**Background**

Central-fill pharmacies fill prescriptions from banks of machines, each holding one drug. They need a tablet counting cell: a unit that stores loose tablets or capsules, counts them and drops the count into a vial. Staff refill it from behind; vials pass below its front. About 200 cells are built a year.

**Goals**

- Count up to 15 pills a second at peak.
- Take round tablets from 4 mm up to size 00 capsules, 23.5 mm long.
- Store 4 litres of pills, up to 3 kg.
- Hold a finished count of 90 tablets, 10 mm across and 5.5 mm thick, until its vial arrives. Larger counts may come in portions.
- Refill without tools, and without tipping a cell that stands free.
- Let a full store be taken off without spilling.
- Open from the front by hand for daily cleaning.

**Constraints**

- Closed size with stand: 250 mm wide, 600 mm deep, 800 mm high.
- Empty mass with stand: 13.6 kg.
- The bank's rails slope at 37.5 degrees, falling to the front. They have holes for four M6 screws, 148 mm apart across and 195 mm along, and two 6 mm pins, 148 mm apart and 100 mm uphill of the lower screws. The stand repeats this pattern.
- The bank takes a round spout, 44 mm outside and 40 mm inside, parallel to the rails. Its axis is 44 mm above them and 47 mm left of centre, seen from behind; it ends 244 mm downhill of the lower screws.
- Mains 100 to 240 V, at most 180 W. Data and the bank's emergency stop loop each have a socket.
- When the stop loop opens, nothing may move under power, no pills may leave and the count must be kept.
- Dry indoor room with pill dust; surfaces are wiped damp.
- Works cost: at most 2,500 euros a cell, with at most 20,000 euros of tooling.

## Design

Near means left and far means right, seen from behind.

**1. What the pills ask for**

- A size 00 capsule needs a pitch of about 25 mm. At 15 a second that is 375 mm/s in one lane.
- A 10 x 5.5 mm tablet fills at most 0.43 mL. Ninety of them, packed at 60 %, need 90 x 0.43 / 0.6 = 65 mL.
- The store carries 3 kg, or 30 N.
- With 4 mm tablets, gaps along the pills' way should stay near 2 mm or less.

**2. A turning disc, not a vibrating lane**

A vibrating track is simpler. At 60 Hz and 1 mm stroke its peak speed is π x 60 x 1 = 188 mm/s, so one lane gives at most 7.5 capsules a second. Two lanes would need two adjustable guides and two counters. A disc reaches 375 mm/s on a 72 mm radius at 50 rpm. I choose a 160 mm acetal disc under a fixed drum of 152 mm bore, with a 1 mm gap between them. The drum stands above the side plates' front edges, so it can be 176 mm wide over a frame only 168 mm wide inside.

**3. The store behind the disc, not above it**

A store straight above would shorten the feed, but would put 3 kg over the lid that comes off every day. Behind the disc it is also close to the person refilling it. Pills go from hopper to tray, disc, counter, two chambers and chute, falling at each step.

**4. Two plates carry everything**

Two 5 mm aluminium 6061 side plates are joined by an 8 mm deck, panels and spacers. Five millimetres leaves 1 mm of metal beside an M3 thread in the plate's edge, which holds the lids; 4 mm would leave half that. The hopper stands on the plates' higher rear part. The panels are ABS and the stand is HDPE, to save mass. Full panels on a 12 mm floor would make the stand 3.0 kg and the cell 15.1 kg, 1.5 kg too much. So the stand's sides, back, shelf and 8 mm floor have wide windows, and it weighs 1.4 kg.

**5. A hopper that empties, closes and comes off**

- Between the trough and the rear panel's edge its side view covers about 22,300 mm². Times 178.6 mm of width, that is 4.0 litres; the trough adds about 0.7.
- Trough wings at 35 degrees lead to a slot 40 mm wide. A sliding shutter closes it before the hopper is lifted off.
- A flow gate on the sloping front wall leaves 6 to 32 mm over the tray. It is 1.5 mm aluminium and weighs 0.08 kg; stainless steel would weigh 0.23 kg.
- The door is held by two 6 N magnets, 87 mm above the hinge; the knob is at 70 mm. Opening takes 12 x 87 / 70 = 15 N. The empty cell weighs 132 N, by my estimate about 140 mm ahead of the stand's rear edge, and the knob is 682 mm above the floor. So it tips at about 132 x 140 / 682 = 27 N.

**6. The feed tray**

A bought 24 V vibrating drive moves a 1 mm stainless tray by 1 mm. Tray, bracket and drive bar weigh about 0.18 kg on springs of 33 N/mm: √(33,000 / 0.18) / 2π = 68 Hz, just above the 60 Hz drive. The tray's sides end about 2 mm below the hopper.

**7. Turning the disc**

- The disc weighs 0.21 kg, with an inertia of about 0.0007 kg m². Reaching 60 rpm in 0.1 s takes 0.0007 x 63 = 0.04 N m.
- The gear motor is rated at 1.5 N m and turns the disc at up to 90 rpm. The reserve is for jams, which it clears by turning back.
- Two 608 bearings, in a housing partly inside the hollow hub, carry an 8 mm spindle. A lip seal keeps out dust.

**8. Making one file of pills**

- A spiral guide moves pills outward. Its tail leaves about 26 to 4 mm to the drum.
- A wiper, set 3 to 15 mm above the disc, turns back a second layer.
- A blade sets the last lane from 3 to about 30 mm. Guide and wiper are set by hand once per drug; the blade has a stepper and a 1 mm lead screw.
- In a jam the motor's 1.7 N m peak puts 1.7 / 0.072 = 24 N on the blade, or 24 x 48 / 51.5 = 22 N on the screw. The screw's fine lead locks it. The drive is rated at 20 N and 40 N peak for moving.

**9. Counting and holding**

Pills fall through a 32 mm square channel, wider than the longest capsule, with crossed infrared curtains. One chamber would stop the disc while a vial fills, so I use two, of about 85 and 105 mL.

The upper flap must shut in 0.1 s behind the last pill. At 10 rpm the track moves at 75 mm/s, so touching 10 mm pills arrive 0.13 s apart. For the end of a count the disc slows to 1 rpm for each mm of pill size, 10 rpm at most, so smaller pills keep that interval too.

Springs close the flaps and rotary solenoids open them. The lower flap holds 0.08 kg: 0.78 N x tan 35° = 0.55 N, at most 40 mm below the shaft, or 0.022 N m. The spring gives 0.025 N m. That is a thin margin, helped by friction.

**10. Power and cables**

Disc motor, feeder and both solenoids pulling in take 1.1 + 0.63 + 2 x 0.83 = 3.4 A, or 81 W. A 150 W, 24 V supply leaves room for sensors and stepper. The stop loop feeds only the drives; the logic is supplied ahead of it. Cables pass the deck through two grommets of 15 mm bore. In-line plugs free the leads of lamp, lane switch, door, hopper tag and drum sensor.

**11. Flat stock instead of moulds**

At 200 a year, moulds for the large panels would take the tooling budget. I use flat sheet, screwed edge to face, which needs programs and drilling jigs but no moulds.

**Making**

- Side plates, deck, gate plate: laser cut, drilled and tapped in jigs, anodised.
- Clear polycarbonate hopper panels, lids and chamber cover; acetal front wall; ABS panels; HDPE stand: routed. Inside corners suit the cutter.
- Drums, hub, housing, spindle: turned, then milled or drilled.
- Acetal guide and blade, aluminium flaps: milled.
- Flow gate: aluminium, laser cut and anodised.
- Tray, shutter, wiper: stainless 316, laser cut and polished; tray and shutter are also bent.
- Bought: motors, feeder, solenoids, supply, sensors, bearings, seal, coupling, hinge, handle, lock and screws.

**Assembly**

1. Press the bearings onto the spindle and into the housing without loading the balls.
2. Equip the deck with bulkhead, housing, motor, control board and feeder.
3. Fit supply and earth studs to the far plate, then belly, deck, front panel and spacers.
4. Build chute and chambers on the near plate and close the frame.
5. Fit disc, rear lid with its drum part, tray and strap.
6. Lower the finished hopper and fix it with four screws.
7. Add the stand, then the parts that come off for cleaning.

**Service**

With its leads unplugged, two thumb screws free the front lid with its drum part, guide, wiper and lane drive. It lifts 57 mm and comes forward. Hood, counter drawer and chamber cover also come off by hand.

**Check against the brief**

- 15 pills a second: to be tested. The disc has the speed; small tablets may come in close pairs at 60 rpm.
- 4 mm tablets to size 00 capsules: to be tested. The channel and lane are wide enough, but size 00 may wedge at a narrow guide, and large round tablets may do so now and then. Capsules need a wide setting.
- 4 litres, 3 kg: met, 4.7 litres, if the pills are spread level by hand; 30 N on two plate edges, 67 x 3.5 mm inside their chamfers, is 0.06 N/mm².
- 90 tablets held: met, 65 mL in about 85 mL. Larger counts go in portions.
- Refill without tools: met. Not tipping: to be tested, 15 N against about 27 N.
- Full store off without spilling: met by the shutter, but a flow gate set more than about 20 mm over the tray must be lowered first, to cover the front wall's outlet. The four screws need a key.
- Daily cleaning by hand: met for the front parts. Removing the disc means taking off hopper, tray, strap and rear lid first, with tools. This stays open: the buyer must say whether disc and tray may be wiped in place; if not, hopper, tray and strap need hand screws.
- Size: met, 220 x 523 x 711 mm of 250 x 600 x 800 mm.
- 13.6 kg: not shown yet. My estimate is 13.5 kg: 1.38 for the stand, 11.97 for all other parts and 0.15 for some 6 m of cable and the boards' components. Only 0.1 kg is left, so a built cell must be weighed before release, and the ABS panels thinned if it is over.
- Rails and spout: met. Screws 148 x 195 mm, pins 148 mm apart and 100 mm uphill, slope 37.5 degrees; spout 44/40 mm, 44 mm above the rails, 47 mm left, ending 244 mm downhill, all as asked.
- Mains, both sockets and 180 W: met; disc, feeder and gates take 81 W, and the board's 5 A fuse allows 120 W, which stays under 180 W at the mains with any supply over 67 % efficient, as this type is.
- Stop loop: met by layout for dead drives and a kept count; the flaps' spring margin is to be tested. Missed if it opens during a release: pills past the lower flap still leave, and one caught there can hold it open. Unless the buyer allows that, the spout needs a gate at its end.
- Dust and damp wiping: to be tested. Seal, felt and covers serve it, but the front panel's eight open vents, 80 x 3.5 mm, face the mains supply and need a filter and splash guard before release.
- Cost and tooling: not costed; both must be priced before any jig is ordered. Flat stock, jigs and bought drives serve them.

design.py (build123d, millimetres) builds the pieces and their assembly, and ends with product, the parts list, where each made piece names the folder of its shop programs. Its other words: bodies: what moves as one, the first standing still; joins: how the copies of a body hold; joints: a tree, each at 0 in the pose drawn; holds_by: the pair that keeps a setting, or hand, or load; stops: copies that meet at the end of a range; loops: pins that close a linkage; couples: gears, screws, belts and cables; cables: drawn only; order: each copy with the way it comes from, and how far; show: about six seconds of the product at work; along: threaded on before the wire is fixed; bends: pressed aside as the other moves; carries: the load of its use; yearly: how many are made in a year; spec: the ratings, loads, sizes and flows of such a product; drives: what moves each axis; tools: tool points with their payload; unit: two parts of one bought reducer or screw. Part 1 of 4:

FILE: design.py
"""Tablet counting cell on its stand. x runs from the chute to the handle;"near" is -y and "far" is +y."""

import functools
import math
import random
from dataclasses import dataclass

from build123d import *


X, Y, Z = Vector(1, 0, 0), Vector(0, 1, 0), Vector(0, 0, 1)
NEAR, FAR = -1, 1
SIDES = (NEAR, FAR)
FOOTED = (Align.CENTER, Align.CENTER, Align.MIN)
HUNG = (Align.CENTER, Align.CENTER, Align.MAX)
CUT = Mode.SUBTRACT
ROUTER_R = 3.5  # inside corners of routed panels
LEAD_IN = 0.4  # of bores that take a pin, shaft or bush

# ---------------------------------------------------------------- sizes
# Stand
SLOPE = 37.5  # shelf, belly, chute and roof
SHELF_Z = 80  # the shelf's top, produced to x = 0
STAND_L, STAND_W, STAND_H = 325, 220, 325
STAND_FRONT_H, STAND_TOP_L = 107, 24
STAND_T, FLOOR_T = 10, 8
FLOOR_WINDOW, SHELF_WINDOW, BACK_WINDOW, WINDOW_R = (25, 300, -88, 88), (26, 92, -70, 70), (-80, 80, 32, 144), 8  # they save mass
SIDE_WINDOW, SIDE_WINDOW_DROP = (30, 295, 38), 19  # its upper edge runs so deep under the shelf's face
SHELF_FROM, SHELF_TO = 10, 398  # along the slope
SHELF_SCREWS_AT = (68, 192, 346)
BACK_X, BACK_Z0, BACK_Z1 = 309, 54, 230
BACK_SCREW_INSET = 19.5
STOP_Z0, STOP_Z1 = 45, 105
STOP_NOTCH_W, STOP_NOTCH_H = 48, 9  # under the chute
RACK_SCREWS_AT, RACK_Y = (170, 365), 74
RACK_PIN_AT, RACK_PIN_D, RACK_PIN_L, RACK_PIN_SEAT = 270, 6, 10, 5.95

# Frame
INNER, PLATE_T = 84, 5  # half the width between the side plates; their thickness
OUTER = INNER + PLATE_T
PLATE_FRONT, PLATE_STEP_X, PLATE_STEP_Z, PLATE_REAR = 3, 6, 138, 364
PLATE_TOP, PLATE_HIGH, PLATE_LEAD_IN = 359, 459, 1.5  # the hopper stands on the high edge, against the rear one
FINGERS = ((15, 42), (232, 251))
WAY_X, WAY_Z = 265, 381  # the notch through which a key reaches the tray's screws
SHOULDER_Z0, SHOULDER_X, SHOULDER_Z1 = 405, 297, 428
FAR_SHOULDER_X, FAR_SHOULDER_Z = 290, 423  # cut back for the shutter's guide
PANEL_T = 8  # belly, front panel and bulkhead
BELLY_FROM, BELLY_TO = 7, 457
HATCH_AT, HATCH_L, HATCH_W, HATCH_R, HATCH_T, HATCH_RIM = 235, 258, 124, 18, 3, 12  # the way to motor, board and supply
FRONT_X, BULKHEAD_X = 11, 293
DECK_T, DECK_Z = 8, 349
DECK_UNDER = DECK_Z - DECK_T
DECK_MID = DECK_Z - DECK_T / 2
CROSS_SPACERS, POST_AT, SPACER_D = ((207, 271), (283, 332)), (112, 270), 12
STRAP_T, STRAP_X, STRAP_W, STRAP_Z0, STRAP_Z1 = 5, 136, 32, 296, 477
STRAP_FOOT_W, STRAP_FOOT_H = 63, 58
JOGGLE, JOGGLE_Z0, JOGGLE_Z1 = 5, 362, 388
STRAP_ARM_Y, STRAP_BEND_R = -46, 7.5  # the least radius that this plate bears
HARNESS_HOLE_D, GROMMET_D, GROMMET_BORE, GROMMET_T, GROMMET_LIP = 20, 25, 15, 3, 2
DECK_HOLES, LID_HOLES = ({s: (x, s * y) for s in SIDES} for x, y in ((203, 68), (222, 70)))
NEAR_STUD, FAR_STUDS, DECK_STUD = (276, 355.5), ((60, 205), (100, 222)), (268, -62)  # earth; the inlet's wire has the first far stud to itself
EARTH_SPOT_D, LUG_T = 12, 0.8  # the metal under each stud's toothed washer is masked in anodising and stays bare
CLAMPS_AT, CLAMP_PITCH = {NEAR: (227, 291), FAR: (140, 222)}, 12  # the far one holds the mains wires
VENTS_AT, VENTS, VENT_PITCH, VENT_L, VENT_W = (36, 280), 8, 9, 80, 3.5  # too narrow for a 4 mm test pin
SUPPLY_AT, SUPPLY_SIZE, SUPPLY_HOLES = (104, 288), (159, 97, 30), (117, 77)
INLET_AT, INLET_CUT, INLET_PITCH, INLET_RECESS, INLET_T = (48, 165), (27.5, 47.5), 40, (52, 53), 3  # IEC 60320 C14 with switch and fuse
DATA_AT, STOP_LOOP_AT = (6, 180), (6, 140)
D_SIZE_HOLE, D_SIZE_SCREWS = 24, ((-9.5, 12), (9.5, -12))  # D-size chassis sockets
SEAT_SWITCH_AT = (280, 390)

# Disc and its drive
DISC_X, DISC_D, DISC_T, DISC_Z, DISC_BORE = 122, 160, 8, 359, 45
HUB_D, HUB_RECESS, HUB_LAND, HUB_H, HUB_TOP_D = 62, 1, 13, 34, 24
HUB_HOLLOW_D, HUB_HOLLOW_H, HUB_PCD, HUB_BORE = 33, 20.5, 55, 8.02
HUB_Z = DISC_Z - HUB_RECESS
SPINDLE_D, SPINDLE_Z0, SPINDLE_THREAD, SPINDLE_THREAD_L = 8, 338, 5, 12
SPINDLE_Z1 = HUB_Z + HUB_H - 1
DRIVE_PIN_D, DRIVE_PIN_SEAT, DRIVE_PIN_L = 3, 2.98, 16
WAVE_WASHER = (5.3, 10, 0.5)  # DIN 137 M5, pressed flat
DRIVE_PIN_Z = HUB_Z + HUB_HOLLOW_H + DRIVE_PIN_D / 2
BEARING_D, BEARING_SEAT, BEARING_W, BEARING_Z = 22, 21.99, 7, (350, 362)  # 608-2RS, in M7 seats
CLIP_D, CLIP_T, CLIP_GROOVE = 7.6, 0.8, 0.9  # DIN 471
SEAL_Z = 370.5
SPIGOT_D, SPIGOT_H, HOUSING_D, HOUSING_STEP, HOUSING_NECK_D, HOUSING_H, HOUSING_PCD = 27, 6, 43, 8, 30, 28.5, 36
MOTOR_PLATE_W, MOTOR_PLATE_T, MOTOR_SPACER_H, MOTOR_SPACER_PITCH = 56, 4, 20, 44
MOTOR_Z = DECK_UNDER - MOTOR_SPACER_H - MOTOR_PLATE_T
MOTOR_D, MOTOR_BOSS, MOTOR_BOSS_H, MOTOR_PCD, MOTOR_HOLE_L, GEARBOX_L = 36, 22, 2.5, 28, 7, 39.5
CAN_D, CAN_L, ENCODER_L, MOTOR_SHAFT_L, MOTOR_FLAT_L = 35.8, 57, 14, 20, 15
COUPLING_D, COUPLING_L, COUPLING_Z = 19, 23, 325.5
SHAFT_FLAT, SPINDLE_FLAT_L = 7, 9  # across the flats of motor shaft and spindle

# Drum, lid and guides
DRUM_D, DRUM_BORE, DRUM_Z, LID_Z = 176, 152, 360, 415
DRUM_MID_R = (DRUM_D + DRUM_BORE) / 4
LID_T, LID_X0, LID_X1 = 6, 20, 255
LID_TOP = LID_Z + LID_T
LID_SCREWS_AT, LID_KNOB_Y = (31, 245), 76.5
LID_SEAM_NEAR, LID_SEAM_Y, LID_SEAM_FAR, SEAM = 133, -42, 170, 0.5  # lid and drum part in front of the strap, and their front parts lift off as one
DRUM_SEAMS, DRUM_LEAD_IN = (58, 277), 1  # angles; the bore is eased where the pills run onto each part
DRUM_PIN_R, DRUM_PIN_ANGLES, DRUM_PIN_DEPTH = 84.5, ((66, 240), (297, 40)), 3  # front and rear part each stand on two pins
DECK_PIN_D, DECK_PIN_SEAT, DECK_PIN_L = 4, 3.98, 20
FEED_NOTCH_W, FEED_NOTCH_X, FEED_NOTCH_Z = 58, 186, 397
EXIT_H, EXIT_D, EXIT_FROM, EXIT_TO, EXIT_SKEW = 21, 40, 181, 249, 15  # the drum's outlet: height, width over the drop, angles on the bore, lean behind the blade
TAG_ANGLE, TAG_FLAT, TAG_FLAT_H, TAG_Z, DRUM_TAG_SIZE = 315, 1.5, 32, 377, (32, 28)
DRUM_TAG_HOLES = ((-11.5, 9.5), (0, 2))
BOARD_T = 1.6
GUIDE_H, GUIDE_W, GUIDE_R, GUIDE_RAKE, GUIDE_SWEEP = 30, 9, 41, 10, 105  # its face is an arc that leaves the hub at the rake
NOSE_ANGLE, NOSE_GAP, NOSE_LAND = 10, 0.6, 0.5  # it ends in a scraper at the hub, and swings about that edge on a thumb screw behind the stepper
GUIDE_BOSS_D, GUIDE_BOSS_H, GUIDE_OVERHANG, GUIDE_POST_AT, GUIDE_STUD_L = 10, 13, 4, 65, 6  # the pivot's boss reaches over the hub's cone
GUIDE_SET, GUIDE_SWING = 19, 41
WIPER_X, WIPER_Y0, WIPER_Y1, WIPER_T, WIPER_H = 73, 4, 57.5, 1.5, 22  # skims a second layer back toward the hub
WIPER_GAP, WIPER_LOW, WIPER_HIGH = 7.5, 3, 15  # over the disc: as set, for 1.35 tablets, and its range
WIPER_STEM_Y, WIPER_STEM_W, WIPER_SCREW_Z, WIPER_BLOCK, WIPER_CHANNEL = 46, 16, 431, (12, 28, 20), 1
WIPER_CHANNEL_W = WIPER_STEM_W + 0.2
PIVOT_ANGLE, LANE_SHAFT_D, LANE_SHAFT_PLAY = 227, 5, 0.04
BLADE_L, BLADE_H, BLADE_HUB_D, BLADE_TIP_D, BLADE_ANGLE = 48, 20, 11, 1.6, 99  # set for a lane of 11.6
CROSS_PIN_D, CROSS_PIN_L = 2, 10  # ISO 8752
LEVER_T, LEVER_HUB_D, LEVER_END_D = 5, 13, 11
BUSH_BORE, BUSH_D, BUSH_L, BUSH_FLANGE_D, BUSH_FLANGE_T = 5, 7, 5, 11, 1
LANE_PIN_D, LANE_PIN_SEAT, LANE_PIN_L, LANE_PIN_Y, LEVER_SLOT = 4, 3.97, 18, -8.5, 3.5
LEVER_Z = LID_TOP + 1
LAMP_PLATE_X, LAMP_PLATE_T, LANE_PLATE_Y0, LANE_PLATE_H = 34, 6, -28, 26
LAMP_POST_Y0, LAMP_POST_Y1, LAMP_POST_H, LAMP_D, LAMP_L, LAMP_Z = 14, 44, 77, 8, 18, 483
STEPPER_PLATE_X, STEPPER_PLATE_T, STEPPER_PLATE_Y1 = 96, 10, 40
LANE_Z, ROD_Y, ROD_D, ROD_SEAT, ROD_L = 435.5, 16, 4, 3.98, 65
STEPPER_W, STEPPER_L, STEPPER_BOSS, STEPPER_PITCH = 20, 38, 15, 16  # NEMA 8
LEAD_SCREW_D, LEAD_SCREW_L, LEAD = 4, 58, 1
LEAD_NUT_D, LEAD_NUT_L, NUT_FLANGE, NUT_FLANGE_T, NUT_PITCH, NUT_POCKET = 8, 10, (20, 10), 2, 14, 4.5
LANE_CLOSE, LANE_OPEN = -10, 23  # the carriage's travel, for lanes of 3 and 31 between the blade's tip and the drum
CARRIAGE_W, CARRIAGE_H = 44, 16
HOME_AT = (7.5, 440)
PROXIMITY_D, PROXIMITY_PITCH, PROXIMITY_L = 5, 0.5, 20

DROP_X, DROP_Y, DROP_W = 46, -47, 32
HOOD_D, HOOD_H, HOOD_LAND, HOOD_TOP_D = 48, 50, 14, 14
HOOD_FOOT_D, HOOD_ROOM_H, HOOD_ROOF_D = 72, 22, 28
HOOD_SCREW_R, HOOD_PIN_R, HOOD_SPREAD = 30, 28, 70  # to either side of the drop
TOWER_X = FRONT_X + PANEL_T + 0.5
TOWER_Y1 = -16  # chute block, cover and drawer fill the front panel's notch up to here
SENSOR_Z0, SENSOR_FLOOR, SENSOR_X0, SENSOR_X1, SENSOR_Y1 = 319, 332, 4, 86, -21  # a drawer, pulled forward by its lip
SENSOR_RAIL_X, SENSOR_RAIL, SENSOR_PLAY = 32, 8, 0.3
SENSOR_SCREWS_AT, SENSOR_SCREW_Z = (38, 76), 327
GLASS_T, GLASS_H, GLASS_SEAT = 2, 10, 2
FELT_W, FELT_T = 46, 1.5  # under the deck; the glasses squeeze it by a third
COUNTER_OUTLINE, COUNTER_HOLES = (-26, 48, -28, 29), ((26, -21.5), (26, 21.5))  # about the drop
CHAMBER_Z0, CHAMBER_X1, CHAMBER_Y1, CHAMBER_W, CHAMBER_R = 192, 122, -24, 49, 5.5  # the upper chamber holds 85 mL, the lower 105
CHAMBER_Z1 = SENSOR_Z0 - 0.5
CHAMBER_MID = CHAMBER_Y1 - CHAMBER_W / 2
CHAMBER_FLOOR, CHAMBER_MOUTH, CHAMBER_REAR, CHAMBER_WAIST = 35, 29, 114, 102  # the slope of both floors; places in x
FLAPS_AT, FLAP_L, FLAP_T, FLAP_HUB_D, FLAP_SWING = ((69, 307.5), (62, 243.5)), 44, 4, 12, 60  # they hang plumb; the upper swings back, the lower forward
FLAP_PLAY, FLAP_BORE, FLAP_LAP = 0.5, 5.03, 1.5  # each runs on its solenoid's shaft alone
COVER_SCREW_Y, COVER_SCREWS_Z = -78.5, (215, 300)
GATE_PLATE_T = 5  # aluminium: it is the solenoids' heat sink
SOLENOID_D, SOLENOID_L, SOLENOID_PITCH, SOLENOID_PILOT_D, SOLENOID_SHAFT_D, SOLENOID_SHAFT_L = 33, 26, 42, 10, 5, 34
TOWER_PINS, TOWER_PIN_D, TOWER_PIN_SEAT = ((24.5, -79), (78, -79)), 4, 3.98
CHUTE_BLOCK_X0, CHUTE_BLOCK_X1, CHUTE_BLOCK_LIFT = 8, 84, 17
CHUTE_D, CHUTE_BORE, CHUTE_LIFT, CHUTE_FROM, CHUTE_TO, ELBOW_TO = 44, 40, 44, -74, 70, 108
THROAT_D, FUNNEL_D, FUNNEL_FOOT_D = 39, 62, 36

# Feeder
TRAY_T, TRAY_W, TRAY_H, TRAY_END_H, TRAY_X0, TRAY_X1, TRAY_Z = 1, 52, 19, 7.5, 190, 350, 401
EAR_H, EAR_L, EAR_FOOT = 30, 46, 57  # the sides stand higher where the pills run free
EAR_STEP_H, EAR_STEP_L = 2, 68.5  # the near side closes the gap under the front wall's foot; on the far side the shutter lies there
SADDLE_T, SADDLE_L, SADDLE_H, SADDLE_X, SADDLE_HOLE, SADDLE_PITCH = 1.5, 36, 14, 258, 8, 8
FEEDER_X, FEEDER_L, FEEDER_FOOT_W, FEEDER_FOOT_T, FEEDER_W, FEEDER_BAR_H = 253, 74, 56, 5, 28, 11
FEEDER_STUDS, FEEDER_LEAN, FEEDER_SPAN, LEAF_T, FEED_STROKE = (62, 44), 20, 48, 0.25, 1
MOUNT_D, MOUNT_H = 10, 10
FEEDER_Z = DECK_Z + MOUNT_H
FEEDER_H = TRAY_Z - SADDLE_T - FEEDER_Z

# Hopper
HOPPER_PLAY, SIDE_T, GUARD_T = 0.3, 6, 8
HOPPER_IN = OUTER + HOPPER_PLAY
HOPPER_OUT = HOPPER_IN + SIDE_T
HOPPER_MID = HOPPER_IN + SIDE_T / 2
HOPPER_HALF = HOPPER_OUT + GUARD_T
REAR_X, REAR_T, REAR_Z0, HEIGHT = PLATE_REAR, 10, 364, 711
SILL = 8.5  # the rear panel's top edge slopes inward, so that no pill stays under the door
REAR_FACE = REAR_X + REAR_T
BEVEL = 1  # round the outer faces of rear panel, door and guards
PEAK = (156, 539)  # where the insides of roof and front wall meet
ROOF_T, ROOF_FROM, ROOF_TO, ROOF_SCREWS_AT = 6, -7, 249, (23, 78, 164, 219)
WALL_TILT, WALL_T, WALL_L, WALL_SIDE_L, WALL_FOOT_Y, OUTLET_W, OUTLET_AT = 48, 8, 154, 108, 44, 44, 132
WALL_MITRE = 7  # its foot lies level over the shutter
WALL_SCREWS_AT = (9, 36, 63, 90)
SKIRT_TOP, SKIRT_X, SKIRT_Z, SKIRT_TIP = 457, 270, 375, (300, 345)
GUARD_X, GUARD_Z0, GUARD_Z1 = 319, 327, 675
HOPPER_SCREWS_AT = ((327, 395), (341, 414))
GUARD_SCREW_X, GUARD_SCREWS_Z = 340, (442, 627)
WING_TILT, WING_T, SLOT_Y, WING_Z0, WING_LIP = 35, 12, 20, 422, 3
WING_SCREW_Z, WING_SCREWS_AT = 463, range(231, 352, 30)
END_BLOCK_W, END_BLOCK_T, END_BLOCK_Z0, END_BLOCK_SCREW_Z = 68, 16, 410, 415  # between the wings it slopes like them, out over the tray's end
SHUTTER_T, SHUTTER_PLAY, SHUTTER_X0, SHUTTER_X1, SHUTTER_Y1, SHUTTER_TRAVEL = 1.5, 0.3, 251, 359, 28, 40  # closes the slot from the far side
TAIL_X1, TAIL_Y1, TAIL_H, SHUTTER_SCREW_AT = 269, 92, 12, (262, 76)
SHUTTER_GUIDE_X0, SHUTTER_GUIDE_X1, SHUTTER_GUIDE_Y0, SHUTTER_GUIDE_T = 256, 288, 30, 12
GATE_T, GATE_Y, GATE_FROM, GATE_WAIST, GATE_NECK, GATE_TO, TONGUE_W = 1.5, 82, 6, 104, 132, 157, 46
GATE_SCREW_AT, GATE_SCREW_Y, GATE_OPEN, GATE_SHUT = 24, 72, -24, 11
RAIL_L, RAIL_Y0, RAIL_Y1, RAIL_H = 55, 78, 96, 8
HINGE_Z, HINGE_L, LEAF_W, HINGE_T, KNUCKLE_D, KNUCKLES, HINGE_PITCH, HINGE_ROW = 612, 176, 22, 1.2, 4.4, 7, 50, 14.5
HINGE_X = REAR_FACE + KNUCKLE_D / 2
DOOR_GAP, DOOR_SWING = 1, 90
CHEEK_Y, CHEEK_T, CHEEK_R, CHEEK_ANGLE = 82, 6, 75, 135
DOOR_STOP_R, DOOR_STOP_ANGLE = 50, 37  # about the hinge, from upright
DOOR_MAGNET_R, DOOR_MAGNET_ANGLE = 66, 100
DOOR_SWITCH_DROP = 7  # the magnet's pole faces one end of the reed, which is blind at its middle
CATCH_PULL = 6  # newtons each: 15 at the knob, little more than half of what tips or drags the cell
CATCH_Y, CATCH_Z, CATCH_D, CATCH_H, STRIKE_T, STRIKE_W, STRIKE_FROM = 62, 699, 14, 7, 2, 20, 226
STRIKE_HOLES, STRIKE_SLOT = ((6, -5), (6, 5)), 2
FOAM_T, FOAM_Z0, FOAM_H, FOAM_WEB = 15, 687, 16, 3.5  # the door's seal, of soft polyurethane; along the roof's edge it is squeezed by 30 %
KNOB_Z, KNOB_D, KNOB_H = 682, 40, 26
HANDLE_Z, HANDLE_L, HANDLE_W, HANDLE_H, HANDLE_PITCH, HANDLE_FOOT = 569, 188, 30, 50, 158, 9
LOCK_AT, LOCK_D, LOCK_FLATS, LOCK_L = (69, 390), 19, 16, 16
CAM_R, CAM_W, CAM_T, CAM_SQUARE = 19.5, 13, 2, 6
CAM_X = REAR_FACE - LOCK_L - 0.1 - CAM_T
HOPPER_TAG_Z, HOPPER_TAG_SIZE, HOPPER_TAG_HOLES = 397, (34, 16), ((-12.5, 0), (12.5, 0))
LEVEL_X, LEVEL_Z, LEVEL_PITCH = 275, 437.5, 15
PROBE_X, PROBE_Y = 325, -45  # the level sensor looks through the near wing by a fibre probe
DOOR_LEAD_AT, DOOR_LEAD_HOLE_D = (284, 442), 8

HEAP_TOP, HEAP_TILT, HEAP_BRINK, HEAP_REPOSE, TABLET_D, TABLET_T = (328, -30, 498), 19, 295, 45, 10, 5.5

PLUG_D, PLUG_L, LEAD_CLIPS_Z = 7, 20, (490, 545)

# Control board
CONTROL_AT, CONTROL_SIZE, CONTROL_HOLES, CONTROL_SPACER_H = (214, -4), (110, 100), (100, 90), 8
SOCKETS = {  # on the board, seen from its parts' side
    "supply": (-32, -43), "stop loop": (-18, -43), "seat switch": (-4, -43), "door switch": (9, -43), "feeder": (21, -43),
    "data": (-48, -30), "motor": (-48, -13), "upper gate": (-48, 3), "lower gate": (-48, 13), "counter": (-48, 28),
    "upper flap": (-38, 43), "lower flap": (-26, 43), "drum tag": (-13, 43), "stepper": (1, 43), "drum level": (14, 43),
    "hopper level": (48, 30), "hopper tag": (48, 17), "home": (48, -17), "lamp": (48, -29),
}

# ---------------------------------------------------------------- places
SIN, COS, TAN = (f(math.radians(SLOPE)) for f in (math.sin, math.cos, math.tan))
UPHILL, LIFT = Vector(COS, 0, SIN), Vector(-SIN, 0, COS)
DOWN_WALL = Vector(math.cos(math.radians(WALL_TILT)), 0, -math.sin(math.radians(WALL_TILT)))
OFF_WALL = DOWN_WALL.cross(-Y)
FEED_WAY = Vector(-math.cos(math.radians(FEEDER_LEAN)), 0, math.sin(math.radians(FEEDER_LEAN)))


def polar(r, angle, x=0, y=0):
    return x + r * math.cos(math.radians(angle)), y + r * math.sin(math.radians(angle))


def corners(w, h, x=0, y=0):
    return [(x + i * w / 2, y + k * h / 2) for i in (-1, 1) for k in (-1, 1)]


def on_slope(along, y=0, lift=0):
    return Vector(0, y, SHELF_Z) + UPHILL * along + LIFT * lift


def slope_z(x, lift=0):
    return SHELF_Z + x * TAN + lift / COS


def on_roof(along, y=0, lift=0):
    return Vector(PEAK[0], y, PEAK[1]) + UPHILL * along + LIFT * lift


def on_wall(down, y=0, off=0):
    return Vector(PEAK[0], y, PEAK[1]) + DOWN_WALL * down + OFF_WALL * off


def wall_x(z):
    return PEAK[0] + (PEAK[1] - z) / math.tan(math.radians(WALL_TILT))


def wing_z(y, depth=0):
    """The height of the trough's face at y, or of a plane so deep under it."""
    return WING_Z0 + WING_LIP + (abs(y) - SLOT_Y) * math.tan(math.radians(WING_TILT)) - depth / math.cos(math.radians(WING_TILT))


def about_hinge(r, angle):
    return polar(r, 90 + angle, HINGE_X, HINGE_Z)


def side_frame(side, inner, t, x=0, z=0):
    """A plate along the cell: drawn in x and z, thick toward the near side."""
    return Plane((x, -inner if side == NEAR else inner + t, z), X, -Y)


def cross_frame(x, y=0, z=0):
    """A plate across the cell: drawn in y and z, thick toward the rear."""
    return Plane((x, y, z), Y, X)


def flat_frame(x, y, z):
    return Plane((x, y, z), X, Z)


def facing(point, way, x_dir=None):
    return Plane(origin=point, x_dir=x_dir, z_dir=way).location


PIVOT = polar(DRUM_MID_R, PIVOT_ANGLE, DISC_X)
LEVER_L = LANE_PIN_Y - PIVOT[1]
BLADE_WAY = Vector(*polar(1, BLADE_ANGLE))
LANE_PIN_X = PIVOT[0] + LEVER_L * BLADE_WAY.X / BLADE_WAY.Y
DROP_ANGLE = math.degrees(math.atan2(DROP_Y, DROP_X - DISC_X))
CARRIAGE_X0, CARRIAGE_X1 = LAMP_PLATE_X + LAMP_PLATE_T - LANE_CLOSE, STEPPER_PLATE_X - LANE_OPEN
NOSE_R = HUB_D / 2 + NOSE_GAP + NOSE_LAND
NOSE, GUIDE_CENTRE = polar(NOSE_R, NOSE_ANGLE, DISC_X), polar(GUIDE_R, 180 - GUIDE_RAKE)
GUIDE_POST = polar(GUIDE_R - GUIDE_W / 2, GUIDE_POST_AT - GUIDE_RAKE, *GUIDE_CENTRE)
DRUM_PINS = [[polar(DRUM_PIN_R, a, DISC_X) for a in angles] for angles in DRUM_PIN_ANGLES]
HOOD_PIN = polar(HOOD_PIN_R, DROP_ANGLE - HOOD_SPREAD, DROP_X, DROP_Y)
DECK_PINS = [Pos(x, y, DRUM_Z + DRUM_PIN_DEPTH - DECK_PIN_L) for x, y in (*DRUM_PINS[0], *DRUM_PINS[1], HOOD_PIN)]
FLAP_SWITCHES = [(x, z - 0.75 * FLAP_L) for x, z in FLAPS_AT]
UPPER_LIP, LOWER_LIP = ((x + s * (FLAP_T / 2 + FLAP_PLAY), z - FLAP_L + FLAP_LAP) for s, (x, z) in zip(SIDES, FLAPS_AT))
FLOOR_FALL = math.tan(math.radians(CHAMBER_FLOOR))
DOOR_STOP, DOOR_MAGNET = about_hinge(DOOR_STOP_R, DOOR_STOP_ANGLE), about_hinge(DOOR_MAGNET_R, DOOR_MAGNET_ANGLE)
DOOR_SWITCH_Z = DOOR_MAGNET[1] - DOOR_SWITCH_DROP
DRUM_SENSOR_AT = (STRAP_X + STRAP_W / 2, STRAP_ARM_Y - 22)

FLOOR_FRAME = flat_frame(0, 0, 0)
STAND_FRAMES = {s: side_frame(s, STAND_W / 2 - STAND_T, STAND_T) for s in SIDES}
SHELF_FRAME = Plane(on_slope(0, 0, -STAND_T), UPHILL, LIFT)
BACK_FRAME = cross_frame(BACK_X, 0, BACK_Z0)
STOP_FRAME = cross_frame(-FLOOR_T, 0, STOP_Z0)
PLATE_FRAMES = {s: side_frame(s, INNER, PLATE_T) for s in SIDES}
BELLY_FRAME = Plane(on_slope(0), UPHILL, LIFT)
FRONT_FRAME, BULKHEAD_FRAME = cross_frame(FRONT_X), cross_frame(BULKHEAD_X)
DECK_FRAME = flat_frame(0, 0, DECK_UNDER)
STRAP_FRAME = flat_frame(STRAP_X, -OUTER, STRAP_Z0)
HOUSING_FRAME, SPINDLE_FRAME = flat_frame(DISC_X, 0, DECK_Z), flat_frame(DISC_X, 0, SPINDLE_Z0)
MOTOR_FRAME = Plane((DISC_X, 0, MOTOR_Z), -Y, Z)
DISC_FRAME, HUB_FRAME = flat_frame(DISC_X, 0, DISC_Z - DISC_T), flat_frame(DISC_X, 0, HUB_Z)
DRUM_FRAME, LID_FRAME = flat_frame(DISC_X, 0, DRUM_Z), flat_frame(0, 0, LID_Z)
GUIDE_FRAME = Plane((*NOSE, DRUM_Z), polar(1, NOSE_ANGLE - GUIDE_SET), Z)
GUIDE_POSTS = [GUIDE_FRAME.location * Pos(*p, GUIDE_H) for p in ((0, 0), GUIDE_POST)]
WIPER_FRAME, WIPER_BLOCK_FRAME = cross_frame(WIPER_X, 0, DISC_Z + WIPER_GAP), flat_frame(WIPER_X + WIPER_T - WIPER_CHANNEL, WIPER_STEM_Y, LID_TOP)
BLADE_FRAME, LEVER_FRAME = Plane((*PIVOT, DRUM_Z), BLADE_WAY, Z), Plane((*PIVOT, LEVER_Z), BLADE_WAY, Z)
LAMP_PLATE_FRAME, STEPPER_PLATE_FRAME = cross_frame(LAMP_PLATE_X, 0, LID_TOP), cross_frame(STEPPER_PLATE_X, 0, LID_TOP)
CARRIAGE_FRAME, LEAD_NUT_FRAME = (cross_frame(x, 0, LANE_Z) for x in (CARRIAGE_X0, CARRIAGE_X1 - NUT_POCKET))
STEPPER_FRAME = Plane((STEPPER_PLATE_X + STEPPER_PLATE_T, 0, LANE_Z), Y, -X)
HOOD_FRAME = flat_frame(DROP_X, DROP_Y, DECK_Z)
SENSOR_FRAME, COUNTER_FRAME = flat_frame(DROP_X, DROP_Y, SENSOR_Z0), flat_frame(DROP_X, DROP_Y, SENSOR_FLOOR)
CHAMBER_FRAME = Plane((0, CHAMBER_Y1, 0), X, -Y)
GATE_PLATE_FRAME = Plane((0, CHAMBER_Y1 + GATE_PLATE_T, 0), X, -Y)
COVER_FRAME, RAMP_FRAME = cross_frame(TOWER_X - PANEL_T), flat_frame(TOWER_X, CHAMBER_MID, FLAPS_AT[1][1] + FLAP_HUB_D / 2 + FLAP_PLAY)
FLAP_FRAMES = [Plane((x, CHAMBER_Y1 - FLAP_PLAY, z), -Z, -Y) for x, z in FLAPS_AT]
SOLENOID_FRAMES = [Plane((x, CHAMBER_Y1 + GATE_PLATE_T, z), X, -Y) for x, z in FLAPS_AT]
CHUTE_BLOCK_FRAME = flat_frame(DROP_X, DROP_Y, CHAMBER_Z0)
CHUTE_FRAME = Plane(on_slope(CHUTE_FROM, DROP_Y, CHUTE_LIFT), Y, UPHILL)
TRAY_FRAME, SADDLE_FRAME = flat_frame(TRAY_X0, 0, TRAY_Z), flat_frame(SADDLE_X, 0, TRAY_Z)
FEEDER_FRAME = flat_frame(FEEDER_X, 0, FEEDER_Z)
HOPPER_FRAMES = {s: side_frame(s, HOPPER_IN, SIDE_T) for s in SIDES}
GUARD_FRAMES = {s: side_frame(s, HOPPER_OUT, GUARD_T) for s in SIDES}
CHEEK_FRAMES = {s: side_frame(s, CHEEK_Y, CHEEK_T, HINGE_X, HINGE_Z) for s in SIDES}
ROOF_FRAME = Plane(on_roof(0), UPHILL, LIFT)
WALL_FRAME = Plane(on_wall(0), DOWN_WALL, OFF_WALL)
FLOW_GATE_FRAME = Plane(on_wall(0, 0, WALL_T), DOWN_WALL, OFF_WALL)
RAIL_FRAMES = {s: Plane(on_wall(sum(WALL_SCREWS_AT[2:]) / 2, s * HOPPER_MID, WALL_T), DOWN_WALL * -s, OFF_WALL) for s in SIDES}
WING_FRAME = flat_frame(REAR_X, 0, WING_Z0)
PROBE_WAY = Vector(0, *polar(1, 90 - WING_TILT))
PROBE_PLACE = facing((PROBE_X, PROBE_Y, wing_z(PROBE_Y)), PROBE_WAY)
END_BLOCK_FRAME = flat_frame(REAR_X, 0, END_BLOCK_Z0)
SHUTTER_FRAME = flat_frame(SHUTTER_X0, 0, WING_Z0)
REAR_FRAME, DOOR_FRAME = cross_frame(REAR_X, 0, REAR_Z0), cross_frame(REAR_X, 0, HINGE_Z)
STRIKE_FRAMES = {s: Plane(on_roof(STRIKE_FROM, s * CATCH_Y), UPHILL, LIFT) for s in SIDES}
HINGE_FRAME = cross_frame(HINGE_X, 0, HINGE_Z)
LOCK_FRAME = cross_frame(REAR_FACE, *LOCK_AT)
TAG_WAY = Vector(*polar(1, TAG_ANGLE))
DRUM_TAG_FRAME = Plane(Vector(DISC_X, 0, TAG_Z) + TAG_WAY * (DRUM_D / 2 - TAG_FLAT), Z.cross(TAG_WAY), TAG_WAY)
HOPPER_TAG_FRAME = Plane((REAR_X, 0, HOPPER_TAG_Z), -Y, -X)
CONTROL_FRAME = Plane((*CONTROL_AT, DECK_UNDER - CONTROL_SPACER_H), X, -Z)
SUPPLY_FRAME = Plane((SUPPLY_AT[0], INNER, SUPPLY_AT[1]), X, -Y)
INLET_FRAME, DATA_FRAME, STOP_LOOP_FRAME = (Plane((FRONT_X + sunk, *at), -Y, -X) for sunk, at in ((INLET_T, INLET_AT), (0, DATA_AT), (0, STOP_LOOP_AT)))
EARTH_FRAMES = [  # the bare spots; x points along the lug
    Plane((NEAR_STUD[0], -INNER, NEAR_STUD[1]), -X, Y),
    *[Plane((x, INNER, z), X, -Y) for x, z in FAR_STUDS],
    Plane((*DECK_STUD, DECK_Z), -X, Z),
]

# ---------------------------------------------------------------- screws
PITCH = {2: 0.4, 3: 0.5, 4: 0.7, 5: 0.8, 6: 1}
CLEARANCE = {2: 2.4, 3: 3.4, 4: 4.5, 5: 5.5, 6: 6.6}
COUNTERBORE = {2: 4.5, 3: 6, 4: 8, 5: 10}
LARGE_WASHER = (6.4, 18, 1.6)  # ISO 7093 M6: bore, outside, thickness
WASHER = (4.3, 9, 0.8)  # ISO 7089 M4
TOOTHED_WASHER = (4.3, 8, 0.5)  # DIN 6798 A M4, pressed flat
INSERT_HOLE = {3: 4, 4: 5.6, 6: 8}  # for knurled heat-set inserts
NUTS = {3: (5.5, 4), 5: (8, 2.5), 6: (10, 7), 8: (13, 4)}  # across flats and height; M3 and M6 have nylon inserts, M5 and M8 are thin
CSK, CAP, BUTTON, SET = "ISO10642", "ISO4762", "ISO7380", "ISO4026"
BRASS_THUMB, TALL_THUMB, GATE_THUMB = "brass thumb screw", "tall thumb screw", "plastic-headed thumb screw"
FLAT_THUMB, NYLON_THUMB = "thumb screw DIN 464", "nylon thumb screw"
ALL_SCREWS = []


@dataclass(eq=False)
class Screws:
    """A row of screws: points lie under the heads, way points out of them, and the thread begins grip further in."""

    kind: str
    d: int
    length: int
    grip: float
    way: Vector
    points: list
    sunk: float = 0

    def __post_init__(self):
        self.size = f"{self.kind} M{self.d}x{self.length}"
        self.places = [facing(p, self.way) for p in self.points]
        ALL_SCREWS.append(self)


def from_side(side, y, kind, d, length, grip, xz, sunk=0):
    return Screws(kind, d, length, grip, Y * side, [(x, side * (y - sunk), z) for x, z in xz], sunk)


def both_sides(*row):
    return {s: from_side(s, *row) for s in SIDES}


def on_frame(frame, kind, d, length, grip, points):
    """Screws through something grip thick that lies on the frame."""
    return Screws(kind, d, length, grip, frame.z_dir, [frame.from_local_coords((x, y, grip)) for x, y in points])


def under(*rows):
    """The places where these screws' threads begin."""
    return [place * Pos(Z=-row.grip) for row in rows for place in row.places]


def xz(point):
    return point.X, point.Z


STAND_MID = (STAND_W - STAND_T) / 2
FLOOR_SCREWS = Screws(CSK, 4, 25, FLOOR_T, -Z, [(x, s * STAND_MID, 0) for s in SIDES for x in (30, STAND_L / 2, STAND_L - 30)])
SHELF_SCREWS = both_sides(STAND_W / 2, CAP, 5, 20, 4.5, [xz(on_slope(u, 0, -STAND_T / 2)) for u in SHELF_SCREWS_AT], 5.5)
BACK_SCREWS = both_sides(STAND_W / 2, CAP, 5, 20, 4.5, [(BACK_X + STAND_T / 2, z) for z in (BACK_Z0 + BACK_SCREW_INSET, BACK_Z1 - BACK_SCREW_INSET)], 5.5)
STOP_SCREWS = Screws(CSK, 4, 25, FLOOR_T, -X, [(-FLOOR_T, s * STAND_MID, z) for s in SIDES for z in (STOP_Z0 + 13, STOP_Z1 - 13)])
RACK_GRIP = STAND_T + LARGE_WASHER[2]
RACK_SCREWS = Screws(CAP, 6, 20, RACK_GRIP, -LIFT, [on_slope(u, s * RACK_Y, -RACK_GRIP) for s in SIDES for u in RACK_SCREWS_AT])

DECK_SCREWS = both_sides(OUTER, CSK, 4, 16, PLATE_T, [(88, DECK_MID), (223, DECK_MID)])
DECK_SMALL_SCREWS = both_sides(OUTER, CSK, 3, 16, PLATE_T, [(250, DECK_MID)])
BELLY_SCREWS = both_sides(OUTER, CSK, 3, 16, PLATE_T, [xz(on_slope(u, 0, 5)) for u in range(40, 341, 100)])
HATCH_SCREWS = Screws(CSK, 3, 8, HATCH_T, -LIFT, [on_slope(HATCH_AT + k * 100, s * (HATCH_W - HATCH_RIM) / 2) for s in SIDES for k in (-1, 0, 1)])
BULKHEAD_SCREWS = both_sides(OUTER, CSK, 4, 16, PLATE_T, [(BULKHEAD_X + PANEL_T / 2, z) for z in (330, 374, 418)])
SPACER_SCREWS = both_sides(OUTER, CSK, 4, 16, PLATE_T, CROSS_SPACERS)
POST_SCREW = from_side(NEAR, OUTER, CSK, 5, 16, PLATE_T, [POST_AT])
CHUTE_SCREWS = from_side(NEAR, OUTER, CSK, 4, 16, PLATE_T, [(30, 181), (70, 181), (55, 171), (15, 128)])
SENSOR_SCREWS = from_side(NEAR, OUTER, BRASS_THUMB, 4, 16, PLATE_T, [(x, SENSOR_SCREW_Z) for x in SENSOR_SCREWS_AT])
STRAP_SCREWS = from_side(NEAR, OUTER + STRAP_T, BUTTON, 4, 10, STRAP_T, corners(19, 44, STRAP_X + 15.5, STRAP_Z0 + STRAP_FOOT_H / 2))
CLAMP_SCREWS = {side: from_side(side, OUTER, CSK, 3, 10, PLATE_T, [(x, z + s * CLAMP_PITCH / 2) for s in SIDES]) for side, (x, z) in CLAMPS_AT.items()}
EARTH_STACK = TOOTHED_WASHER[2] + LUG_T
EARTH_SCREWS = {s: from_side(s, OUTER, CSK, 4, 12, PLATE_T + EARTH_STACK, studs) for s, studs in ((NEAR, [NEAR_STUD]), (FAR, FAR_STUDS))}
DECK_EARTH_SCREW = Screws(CSK, 4, 16, DECK_T + EARTH_STACK, -Z, [(*DECK_STUD, DECK_UNDER)])
FRONT_SIDE_SCREWS = from_side(FAR, OUTER, CSK, 4, 16, PLATE_T, [(FRONT_X + PANEL_T / 2, z) for z in (128, 224, 320)])
SUPPLY_SCREWS = from_side(FAR, OUTER, CSK, 3, 6, PLATE_T - 1, corners(*SUPPLY_HOLES, *SUPPLY_AT), 1)  # they may enter the supply by 2 only
FRONT_SCREWS = Screws(CSK, 3, 16, PANEL_T, -X, [(FRONT_X, y, DECK_MID) for y in (0, 37, 74)])
DECK_REAR_SCREWS = Screws(CSK, 3, 16, PANEL_T, X, [(BULKHEAD_X + PANEL_T, s * 50, DECK_MID) for s in SIDES])
INLET_SCREWS = Screws(CSK, 3, 14, PANEL_T, -X, [(FRONT_X, INLET_AT[0] + s * INLET_PITCH / 2, INLET_AT[1]) for s in SIDES])
DATA_SCREWS, STOP_LOOP_SCREWS = (on_frame(f, BUTTON, 3, 10, 2, D_SIZE_SCREWS) for f in (DATA_FRAME, STOP_LOOP_FRAME))
CONTROL_SCREWS = Screws(BUTTON, 3, 16, BOARD_T + CONTROL_SPACER_H, -Z, [(x, y, CONTROL_FRAME.origin.Z - BOARD_T) for x, y in corners(*CONTROL_HOLES, *CONTROL_AT)])

HOUSING_SCREWS = Screws(CSK, 3, 14, DECK_T, -Z, [(*polar(HOUSING_PCD / 2, a, DISC_X), DECK_UNDER) for a in range(0, 360, 90)])
MOTOR_SCREWS = Screws(BUTTON, 3, 10, MOTOR_PLATE_T, Z, [(*polar(MOTOR_PCD / 2, a, DISC_X), MOTOR_Z + MOTOR_PLATE_T) for a in range(45, 360, 90)])
MOTOR_PLATE_SCREWS = Screws(CAP, 4, 30, MOTOR_PLATE_T + MOTOR_SPACER_H, -Z, [(x, y, MOTOR_Z) for x, y in corners(MOTOR_SPACER_PITCH, MOTOR_SPACER_PITCH, DISC_X)])
COUPLING_SCREWS = [Screws(SET, 4, 6, 0, -Y, [(DISC_X, SPINDLE_D / 2 - SHAFT_FLAT - 6, COUPLING_Z + z)]) for z in (5, COUPLING_L - 5)]
DISC_SCREWS = Screws(CSK, 3, 14, DISC_T - HUB_RECESS, -Z, [(*polar(HUB_PCD / 2, a, DISC_X), DISC_Z - DISC_T) for a in range(30, 360, 120)])
HOOD_SCREW = Screws(NYLON_THUMB, 3, 20, HOOD_LAND, Z, [(*polar(HOOD_SCREW_R, DROP_ANGLE + HOOD_SPREAD, DROP_X, DROP_Y), DECK_Z + HOOD_LAND)])

LID_SCREWS, REAR_LID_SCREWS = (Screws(TALL_THUMB, 3, 14, LID_T, Z, [(x, s * (INNER + PLATE_T / 2), LID_TOP) for s in SIDES]) for x in LID_SCREWS_AT)
LID_KNOBS = Screws(TALL_THUMB, 3, 6, 0, Z, [(LID_SCREWS_AT[0], s * LID_KNOB_Y, LID_TOP) for s in SIDES])  # the lid is lifted by them
DRUM_SCREWS, REAR_DRUM_SCREWS = (Screws(BUTTON, 4, 16, LID_T, Z, [(*polar(DRUM_MID_R, a, DISC_X), LID_TOP) for a in angles]) for angles in ((66, 150, 252), (300, 330, 45)))
GUIDE_SCREWS = Screws(FLAT_THUMB, 4, 12, LID_T, Z, [(p.position.X, p.position.Y, LID_TOP) for p in GUIDE_POSTS])
WIPER_SCREW = Screws(FLAT_THUMB, 4, 8, WIPER_T, -X, [(WIPER_X, WIPER_STEM_Y, WIPER_SCREW_Z)])
WIPER_BLOCK_SCREWS = Screws(CAP, 3, 10, LID_T - 3, -Z, [WIPER_BLOCK_FRAME.from_local_coords((WIPER_BLOCK[0] / 2 + 1, s * 9, 3 - LID_T)) for s in SIDES], 3)
LAMP_PLATE_SCREWS, STEPPER_PLATE_SCREWS = (Screws(CAP, 3, 10, LID_T - 3, -Z, [(x, y, LID_Z + 3) for y in range(-22, 35, pitch)], 3)
                                           for x, pitch in ((LAMP_PLATE_X + LAMP_PLATE_T / 2, 14), (STEPPER_PLATE_X + STEPPER_PLATE_T / 2, 56)))
LEAD_NUT_SCREWS = on_frame(LEAD_NUT_FRAME, CAP, 2, 6, NUT_FLANGE_T, [(s * NUT_PITCH / 2, 0) for s in SIDES])
STEPPER_SCREWS = Screws(CAP, 2, 10, STEPPER_PLATE_T - 2.5, -X, [(STEPPER_PLATE_X + 2.5, y, z) for y, z in corners(STEPPER_PITCH, STEPPER_PITCH, 0, LANE_Z)], 2.5)
DRUM_TAG_SCREWS = on_frame(DRUM_TAG_FRAME, BUTTON, 3, 8, BOARD_T, DRUM_TAG_HOLES)
DRUM_SENSOR_SCREWS = Screws(BUTTON, 3, 10, STRAP_T, Z, [(DRUM_SENSOR_AT[0], DRUM_SENSOR_AT[1] + s * 11, STRAP_Z1) for s in SIDES])
TRAY_SCREWS = from_side(NEAR, FEEDER_W / 2 + SADDLE_T, CAP, 3, 6, SADDLE_T, [(SADDLE_X + s * SADDLE_PITCH / 2, TRAY_Z - SADDLE_HOLE) for s in SIDES])

COUNTER_SCREWS = on_frame(COUNTER_FRAME, BUTTON, 3, 8, BOARD_T, COUNTER_HOLES)
GATE_PLATE_FACE = CHAMBER_Y1 + GATE_PLATE_T
GATE_PLATE_SCREWS = from_side(FAR, GATE_PLATE_FACE, CSK, 3, 14, GATE_PLATE_T, [(24, 199), (78, 199), (118, 240)])
GATE_POST_SCREW = from_side(FAR, GATE_PLATE_FACE, CSK, 5, 16, GATE_PLATE_T, [POST_AT])
SOLENOID_SCREWS = Screws(CAP, 3, 6, 2, Y, [(x + s * SOLENOID_PITCH / 2, GATE_PLATE_FACE + 2, z) for x, z in FLAPS_AT for s in SIDES])
FLAP_SCREWS = [Screws(SET, 3, 4, 0, Z, [f.from_local_coords((-FLAP_HUB_D / 2, 0, 7))]) for f in FLAP_FRAMES]
COVER_SCREWS = Screws(TALL_THUMB, 3, 14, PANEL_T, -X, [(TOWER_X - PANEL_T, COVER_SCREW_Y, z) for z in COVER_SCREWS_Z])
RAMP_SCREWS = Screws(BUTTON, 3, 16, PANEL_T, -X, [RAMP_FRAME.from_local_coords((-PANEL_T, s * 14, 20)) for s in SIDES])

ROOF_SCREWS = {s: Screws(BUTTON, 3, 20, ROOF_T, LIFT, [on_roof(u, s * HOPPER_MID, ROOF_T) for u in ROOF_SCREWS_AT]) for s in SIDES}
WALL_SCREWS = {s: Screws(BUTTON, 3, 20, WALL_T, OFF_WALL, [on_wall(d, s * HOPPER_MID, WALL_T) for d in WALL_SCREWS_AT[:2]]) for s in SIDES}
REAR_SCREWS = {s: Screws(BUTTON, 3, 25, REAR_T, X, [(REAR_FACE, s * HOPPER_MID, z) for z in range(426, 598, 57)]) for s in SIDES}
WING_SIDE_SCREWS = both_sides(HOPPER_OUT, CAP, 3, 10, SIDE_T - 3, [(x, WING_SCREW_Z) for x in WING_SCREWS_AT], 3)
WING_REAR_SCREWS = {s: Screws(CAP, 3, 12, REAR_T - 4, X, [(REAR_FACE - 4, s * y, wing_z(y, WING_T / 2)) for y in (36, 57.5, 79)], 4) for s in SIDES}
END_BLOCK_SCREWS = Screws(CAP, 3, 12, REAR_T - 4, X, [(REAR_FACE - 4, y, END_BLOCK_SCREW_Z) for y in (-20, 0, 20)], 4)
SHUTTER_SCREW = Screws(FLAT_THUMB, 4, 8, SHUTTER_T, Z, [(*SHUTTER_SCREW_AT, WING_Z0 + SHUTTER_T)])
SHUTTER_GUIDE_SCREWS = from_side(FAR, HOPPER_OUT, BUTTON, 3, 16, SIDE_T, [(x, WING_Z0 - SHUTTER_GUIDE_T / 2) for x in (275, 283)])
GUARD_SCREWS = both_sides(HOPPER_HALF, CAP, 3, 10, GUARD_T - 3, [(GUARD_SCREW_X, z) for z in GUARD_SCREWS_Z], 3)
DOOR_STOP_SCREWS = both_sides(HOPPER_HALF, BUTTON, 4, 25, GUARD_T, [DOOR_STOP])
HOPPER_SCREWS = both_sides(HOPPER_OUT + WASHER[2], CAP, 4, 12, SIDE_T + WASHER[2], HOPPER_SCREWS_AT)
LEVEL_SCREWS = from_side(NEAR, HOPPER_OUT, BUTTON, 3, 12, SIDE_T, [(LEVEL_X, LEVEL_Z + s * LEVEL_PITCH / 2) for s in SIDES])
RAIL_SCREWS = {s: Screws(CAP, 3, 30, RAIL_H + WALL_T, OFF_WALL, [on_wall(d, s * HOPPER_MID, WALL_T + RAIL_H) for d in WALL_SCREWS_AT[2:]]) for s in SIDES}
GATE_SCREWS = Screws(GATE_THUMB, 4, 8, GATE_T, OFF_WALL, [on_wall(GATE_SCREW_AT, s * GATE_SCREW_Y, WALL_T + GATE_T) for s in SIDES])
HINGE_YS = [(k - 1.5) * HINGE_PITCH for k in range(4)]
HINGE_SCREWS, DOOR_HINGE_SCREWS = (Screws(BUTTON, 3, 10, HINGE_T, X, [(REAR_FACE + HINGE_T, y, HINGE_Z + s * HINGE_ROW) for y in HINGE_YS]) for s in SIDES)

CHEEK_SCREWS = {s: Screws(BUTTON, 3, 16, REAR_T, X, [(REAR_FACE, s * (CHEEK_Y + CHEEK_T / 2), z) for z in (645, 662, 679)]) for s in SIDES}
CATCH_SCREWS = Screws(BUTTON, 3, 16, REAR_T, X, [(REAR_FACE, s * CATCH_Y, CATCH_Z) for s in SIDES])
STRIKE_SCREWS = {s: Screws(BUTTON, 3, 8, STRIKE_T, -LIFT, [on_roof(STRIKE_FROM + u, s * CATCH_Y + y, -STRIKE_T) for u, y in STRIKE_HOLES]) for s in SIDES}
KNOB_SCREW = Screws(BUTTON, 5, 20, REAR_T, -X, [(REAR_X, 0, KNOB_Z)])
HANDLE_SCREWS = Screws(CAP, 6, 30, HANDLE_FOOT + REAR_T, X, [(REAR_FACE + HANDLE_FOOT, s * HANDLE_PITCH / 2, HANDLE_Z) for s in SIDES])
CAM_SCREW = Screws(BUTTON, 4, 8, 0.2, -X, [(CAM_X, *LOCK_AT)])
HOPPER_TAG_SCREWS = on_frame(HOPPER_TAG_FRAME, BUTTON, 3, 10, BOARD_T, HOPPER_TAG_HOLES)


# ---------------------------------------------------------------- features
def outline(*points, plane=Plane.XY):
    """A polygon; a third number rounds that corner."""
    with BuildSketch() as sketch:
        Polygon(*[p[:2] for p in points], align=None)
        for x, y, r in (p for p in points if len(p) > 2):
            fillet(sketch.vertices().sort_by_distance((x, y, 0))[0], r)
    return plane * sketch.sketch


def folded(line, t, r, plane):
    """The section of a bent sheet, t thick to the left of the line, with inside radius r."""
    line = [Vector(*p) for p in line]
    ways = [(b - a).normalized() for a, b in zip(line, line[1:])]
    right, left = [], []
    for p, before, after in zip(line, ways[:1] + ways, ways + ways[-1:]):
        q, turn = p + Z.cross(before + after) * (t / (1 + before.dot(after))), before.cross(after).Z
        radii = [(), ()] if abs(turn) < 1e-9 else [(r + t,), (r,)] if turn > 0 else [(r,), (r + t,)]
        right.append((p.X, p.Y, *radii[0]))
        left.append((q.X, q.Y, *radii[1]))
    return outline(*right, *left[::-1], plane=plane)


def turned(*points):
    """The half section of a round piece, as radius and height."""
    return outline(*points, plane=Plane.XZ)


@functools.cache
def bit(*points):
    return Solid.revolve(turned(*points).face(), 360, Axis.Z)


def sink(frame, places, tool):
    add([frame.location.inverse() * place * tool for place in places], mode=CUT)


def clearance(frame, *rows):
    """Clearance holes for these screws, countersunk or counterbored as their heads ask."""
    for row in rows:
        r, end = CLEARANCE[row.d] / 2, -row.grip - 1
        if row.kind == CSK:
            head = 1.12 * row.d
            mouth = ((0, row.sunk + 1), (head + row.sunk, row.sunk + 1), (head + row.sunk, row.sunk), (r, r - head))
        elif row.sunk:
            head = COUNTERBORE[row.d] / 2
            mouth = ((0, row.sunk + 1), (head, row.sunk + 1), (head, 0), (r, 0))
        else:
            mouth = ((0, 1), (r, 1))
        sink(frame, row.places, bit(*mouth, (r, end), (0, end)))


def blind_tap(d, start, depth):
    r, core = d / 2, (d - PITCH[d]) / 2
    thread = start + math.ceil(2 * (depth + 1.5 * PITCH[d])) / 2
    drilled = thread + math.ceil(4 * PITCH[d]) / 2 + 0.5
    return bit((0, 0.5 - start), (r, 0.5 - start), (r, -thread), (core, -thread), (core, -drilled), (0, -drilled - 0.6 * core))


def tapped(frame, *rows):
    """Blind tapped holes for these screws."""
    for row in rows:
        sink(frame, row.places, blind_tap(row.d, row.grip, row.length - row.grip))


def tapped_through(frame, *rows, past=4):
    for row in rows:
        sink(frame, row.places, bit((0, 1), (row.d / 2, 1), (row.d / 2, -row.length - past), (0, -row.length - past)))


def drilled(d, *points):
    """Plain holes through a plate."""
    with Locations(*points):
        Cylinder(d / 2, 400, mode=CUT)


def blind(d, depth, *places):
    """Flat-bottomed holes, from each place along its -z."""
    with Locations(*places):
        Cylinder(d / 2, depth, align=HUNG, mode=CUT)


def seat(d, depth, *places, point=0):
    """Bores with a lead-in, from each place along its -z; point is the depth of a drill's cone."""
    r = d / 2
    sink(Plane.XY, [p if isinstance(p, Location) else Pos(p) for p in places], bit((0, 0), (r + LEAD_IN, 0), (r, -LEAD_IN), (r, -depth), (0, -depth - point)))


def for_inserts(frame, row, depth):
    """Holes for the heat-set inserts that these screws go into."""
    seat(INSERT_HOLE[row.d], depth, *[frame.location.inverse() * place for place in under(row)])


def bevel(panel, end=-1):
    """Chamfers the outline of a panel's top face, or of its underside."""
    chamfer(panel.faces().sort_by(Axis.Z)[end].outer_wire().edges(), BEVEL)


def edge_chamfer(size, plane, half):
    """Takes the corner off an edge that runs along the plane's z, half to either side; the piece lies toward -x and -y."""
    extrude(outline((0, 0), (-size, 0), (0, -size), plane=plane), half, both=True, mode=CUT)


def slab(x0, x1, y0, y1, z0, z1, mode=Mode.ADD):
    with Locations((min(x0, x1), min(y0, y1), min(z0, z1))):
        Box(abs(x1 - x0), abs(y1 - y0), abs(z1 - z0), align=Align.MIN, mode=mode)


def barrel(d, z0, z1, x=0, y=0, mode=Mode.ADD):
    with Locations((x, y, min(z0, z1))):
        Cylinder(d / 2, abs(z1 - z0), align=FOOTED, mode=mode)


# ---------------------------------------------------------------- stand
def cut_window(t, x0, x1, y0, *y1):
    """An opening through a panel; y1 is its upper edge, or that edge's heights at x0 and x1."""
    extrude(outline(*[(x, y, WINDOW_R) for x, y in ((x0, y0), (x1, y0), (x1, y1[-1]), (x0, y1[0]))]), t, Z, mode=CUT)


def make_stand_floor():
    with BuildPart() as floor:
        slab(0, STAND_L, -STAND_W / 2, STAND_W / 2, 0, FLOOR_T)
        cut_window(FLOOR_T, *FLOOR_WINDOW)
        clearance(FLOOR_FRAME, FLOOR_SCREWS)
    return floor.part


def stand_side(side):
    with BuildPart() as wedge:
        extrude(outline((0, FLOOR_T), (STAND_L, FLOOR_T), (STAND_L, STAND_H), (STAND_L - STAND_TOP_L, STAND_H), (0, STAND_FRONT_H)), STAND_T, Z)
        cut_window(STAND_T, *SIDE_WINDOW, *[slope_z(x, -SIDE_WINDOW_DROP) for x in SIDE_WINDOW[:2]])
        clearance(STAND_FRAMES[side], SHELF_SCREWS[side], BACK_SCREWS[side])
        tapped(STAND_FRAMES[side], FLOOR_SCREWS, STOP_SCREWS)
    return wedge.part


def make_near_stand_side():
    return stand_side(NEAR)


def make_far_stand_side():
    return stand_side(FAR)


def make_shelf():
    half = STAND_W / 2 - STAND_T
    with BuildPart() as shelf:
        slab(SHELF_FROM, SHELF_TO, -half, half, 0, STAND_T)
        extrude(hatch_outline(-1), STAND_T, Z, mode=CUT)  # the hatch comes off through it
        cut_window(STAND_T, *SHELF_WINDOW)
        seat(RACK_PIN_SEAT, RACK_PIN_L / 2, *[(RACK_PIN_AT, s * RACK_Y, STAND_T) for s in SIDES], point=1.8)
        clearance(SHELF_FRAME, RACK_SCREWS)
        tapped(SHELF_FRAME, *SHELF_SCREWS.values())
    return shelf.part


def make_stand_back():
    half = STAND_W / 2 - STAND_T
    with BuildPart() as back:
        slab(-half, half, 0, BACK_Z1 - BACK_Z0, 0, STAND_T)
        cut_window(STAND_T, *BACK_WINDOW)
        tapped(BACK_FRAME, *BACK_SCREWS.values())
    return back.part


def make_stand_stop():
    half, top = STAND_W / 2, STOP_Z1 - STOP_Z0
    y0, y1, low = DROP_Y - STOP_NOTCH_W / 2, DROP_Y + STOP_NOTCH_W / 2, top - STOP_NOTCH_H
    with BuildPart() as stop:
        extrude(outline((-half, 0), (half, 0), (half, top), (y1, top), (y1, low, 6), (y0, low, 6), (y0, top), (-half, top)), FLOOR_T, Z)
        clearance(STOP_FRAME, STOP_SCREWS)
    return stop.part
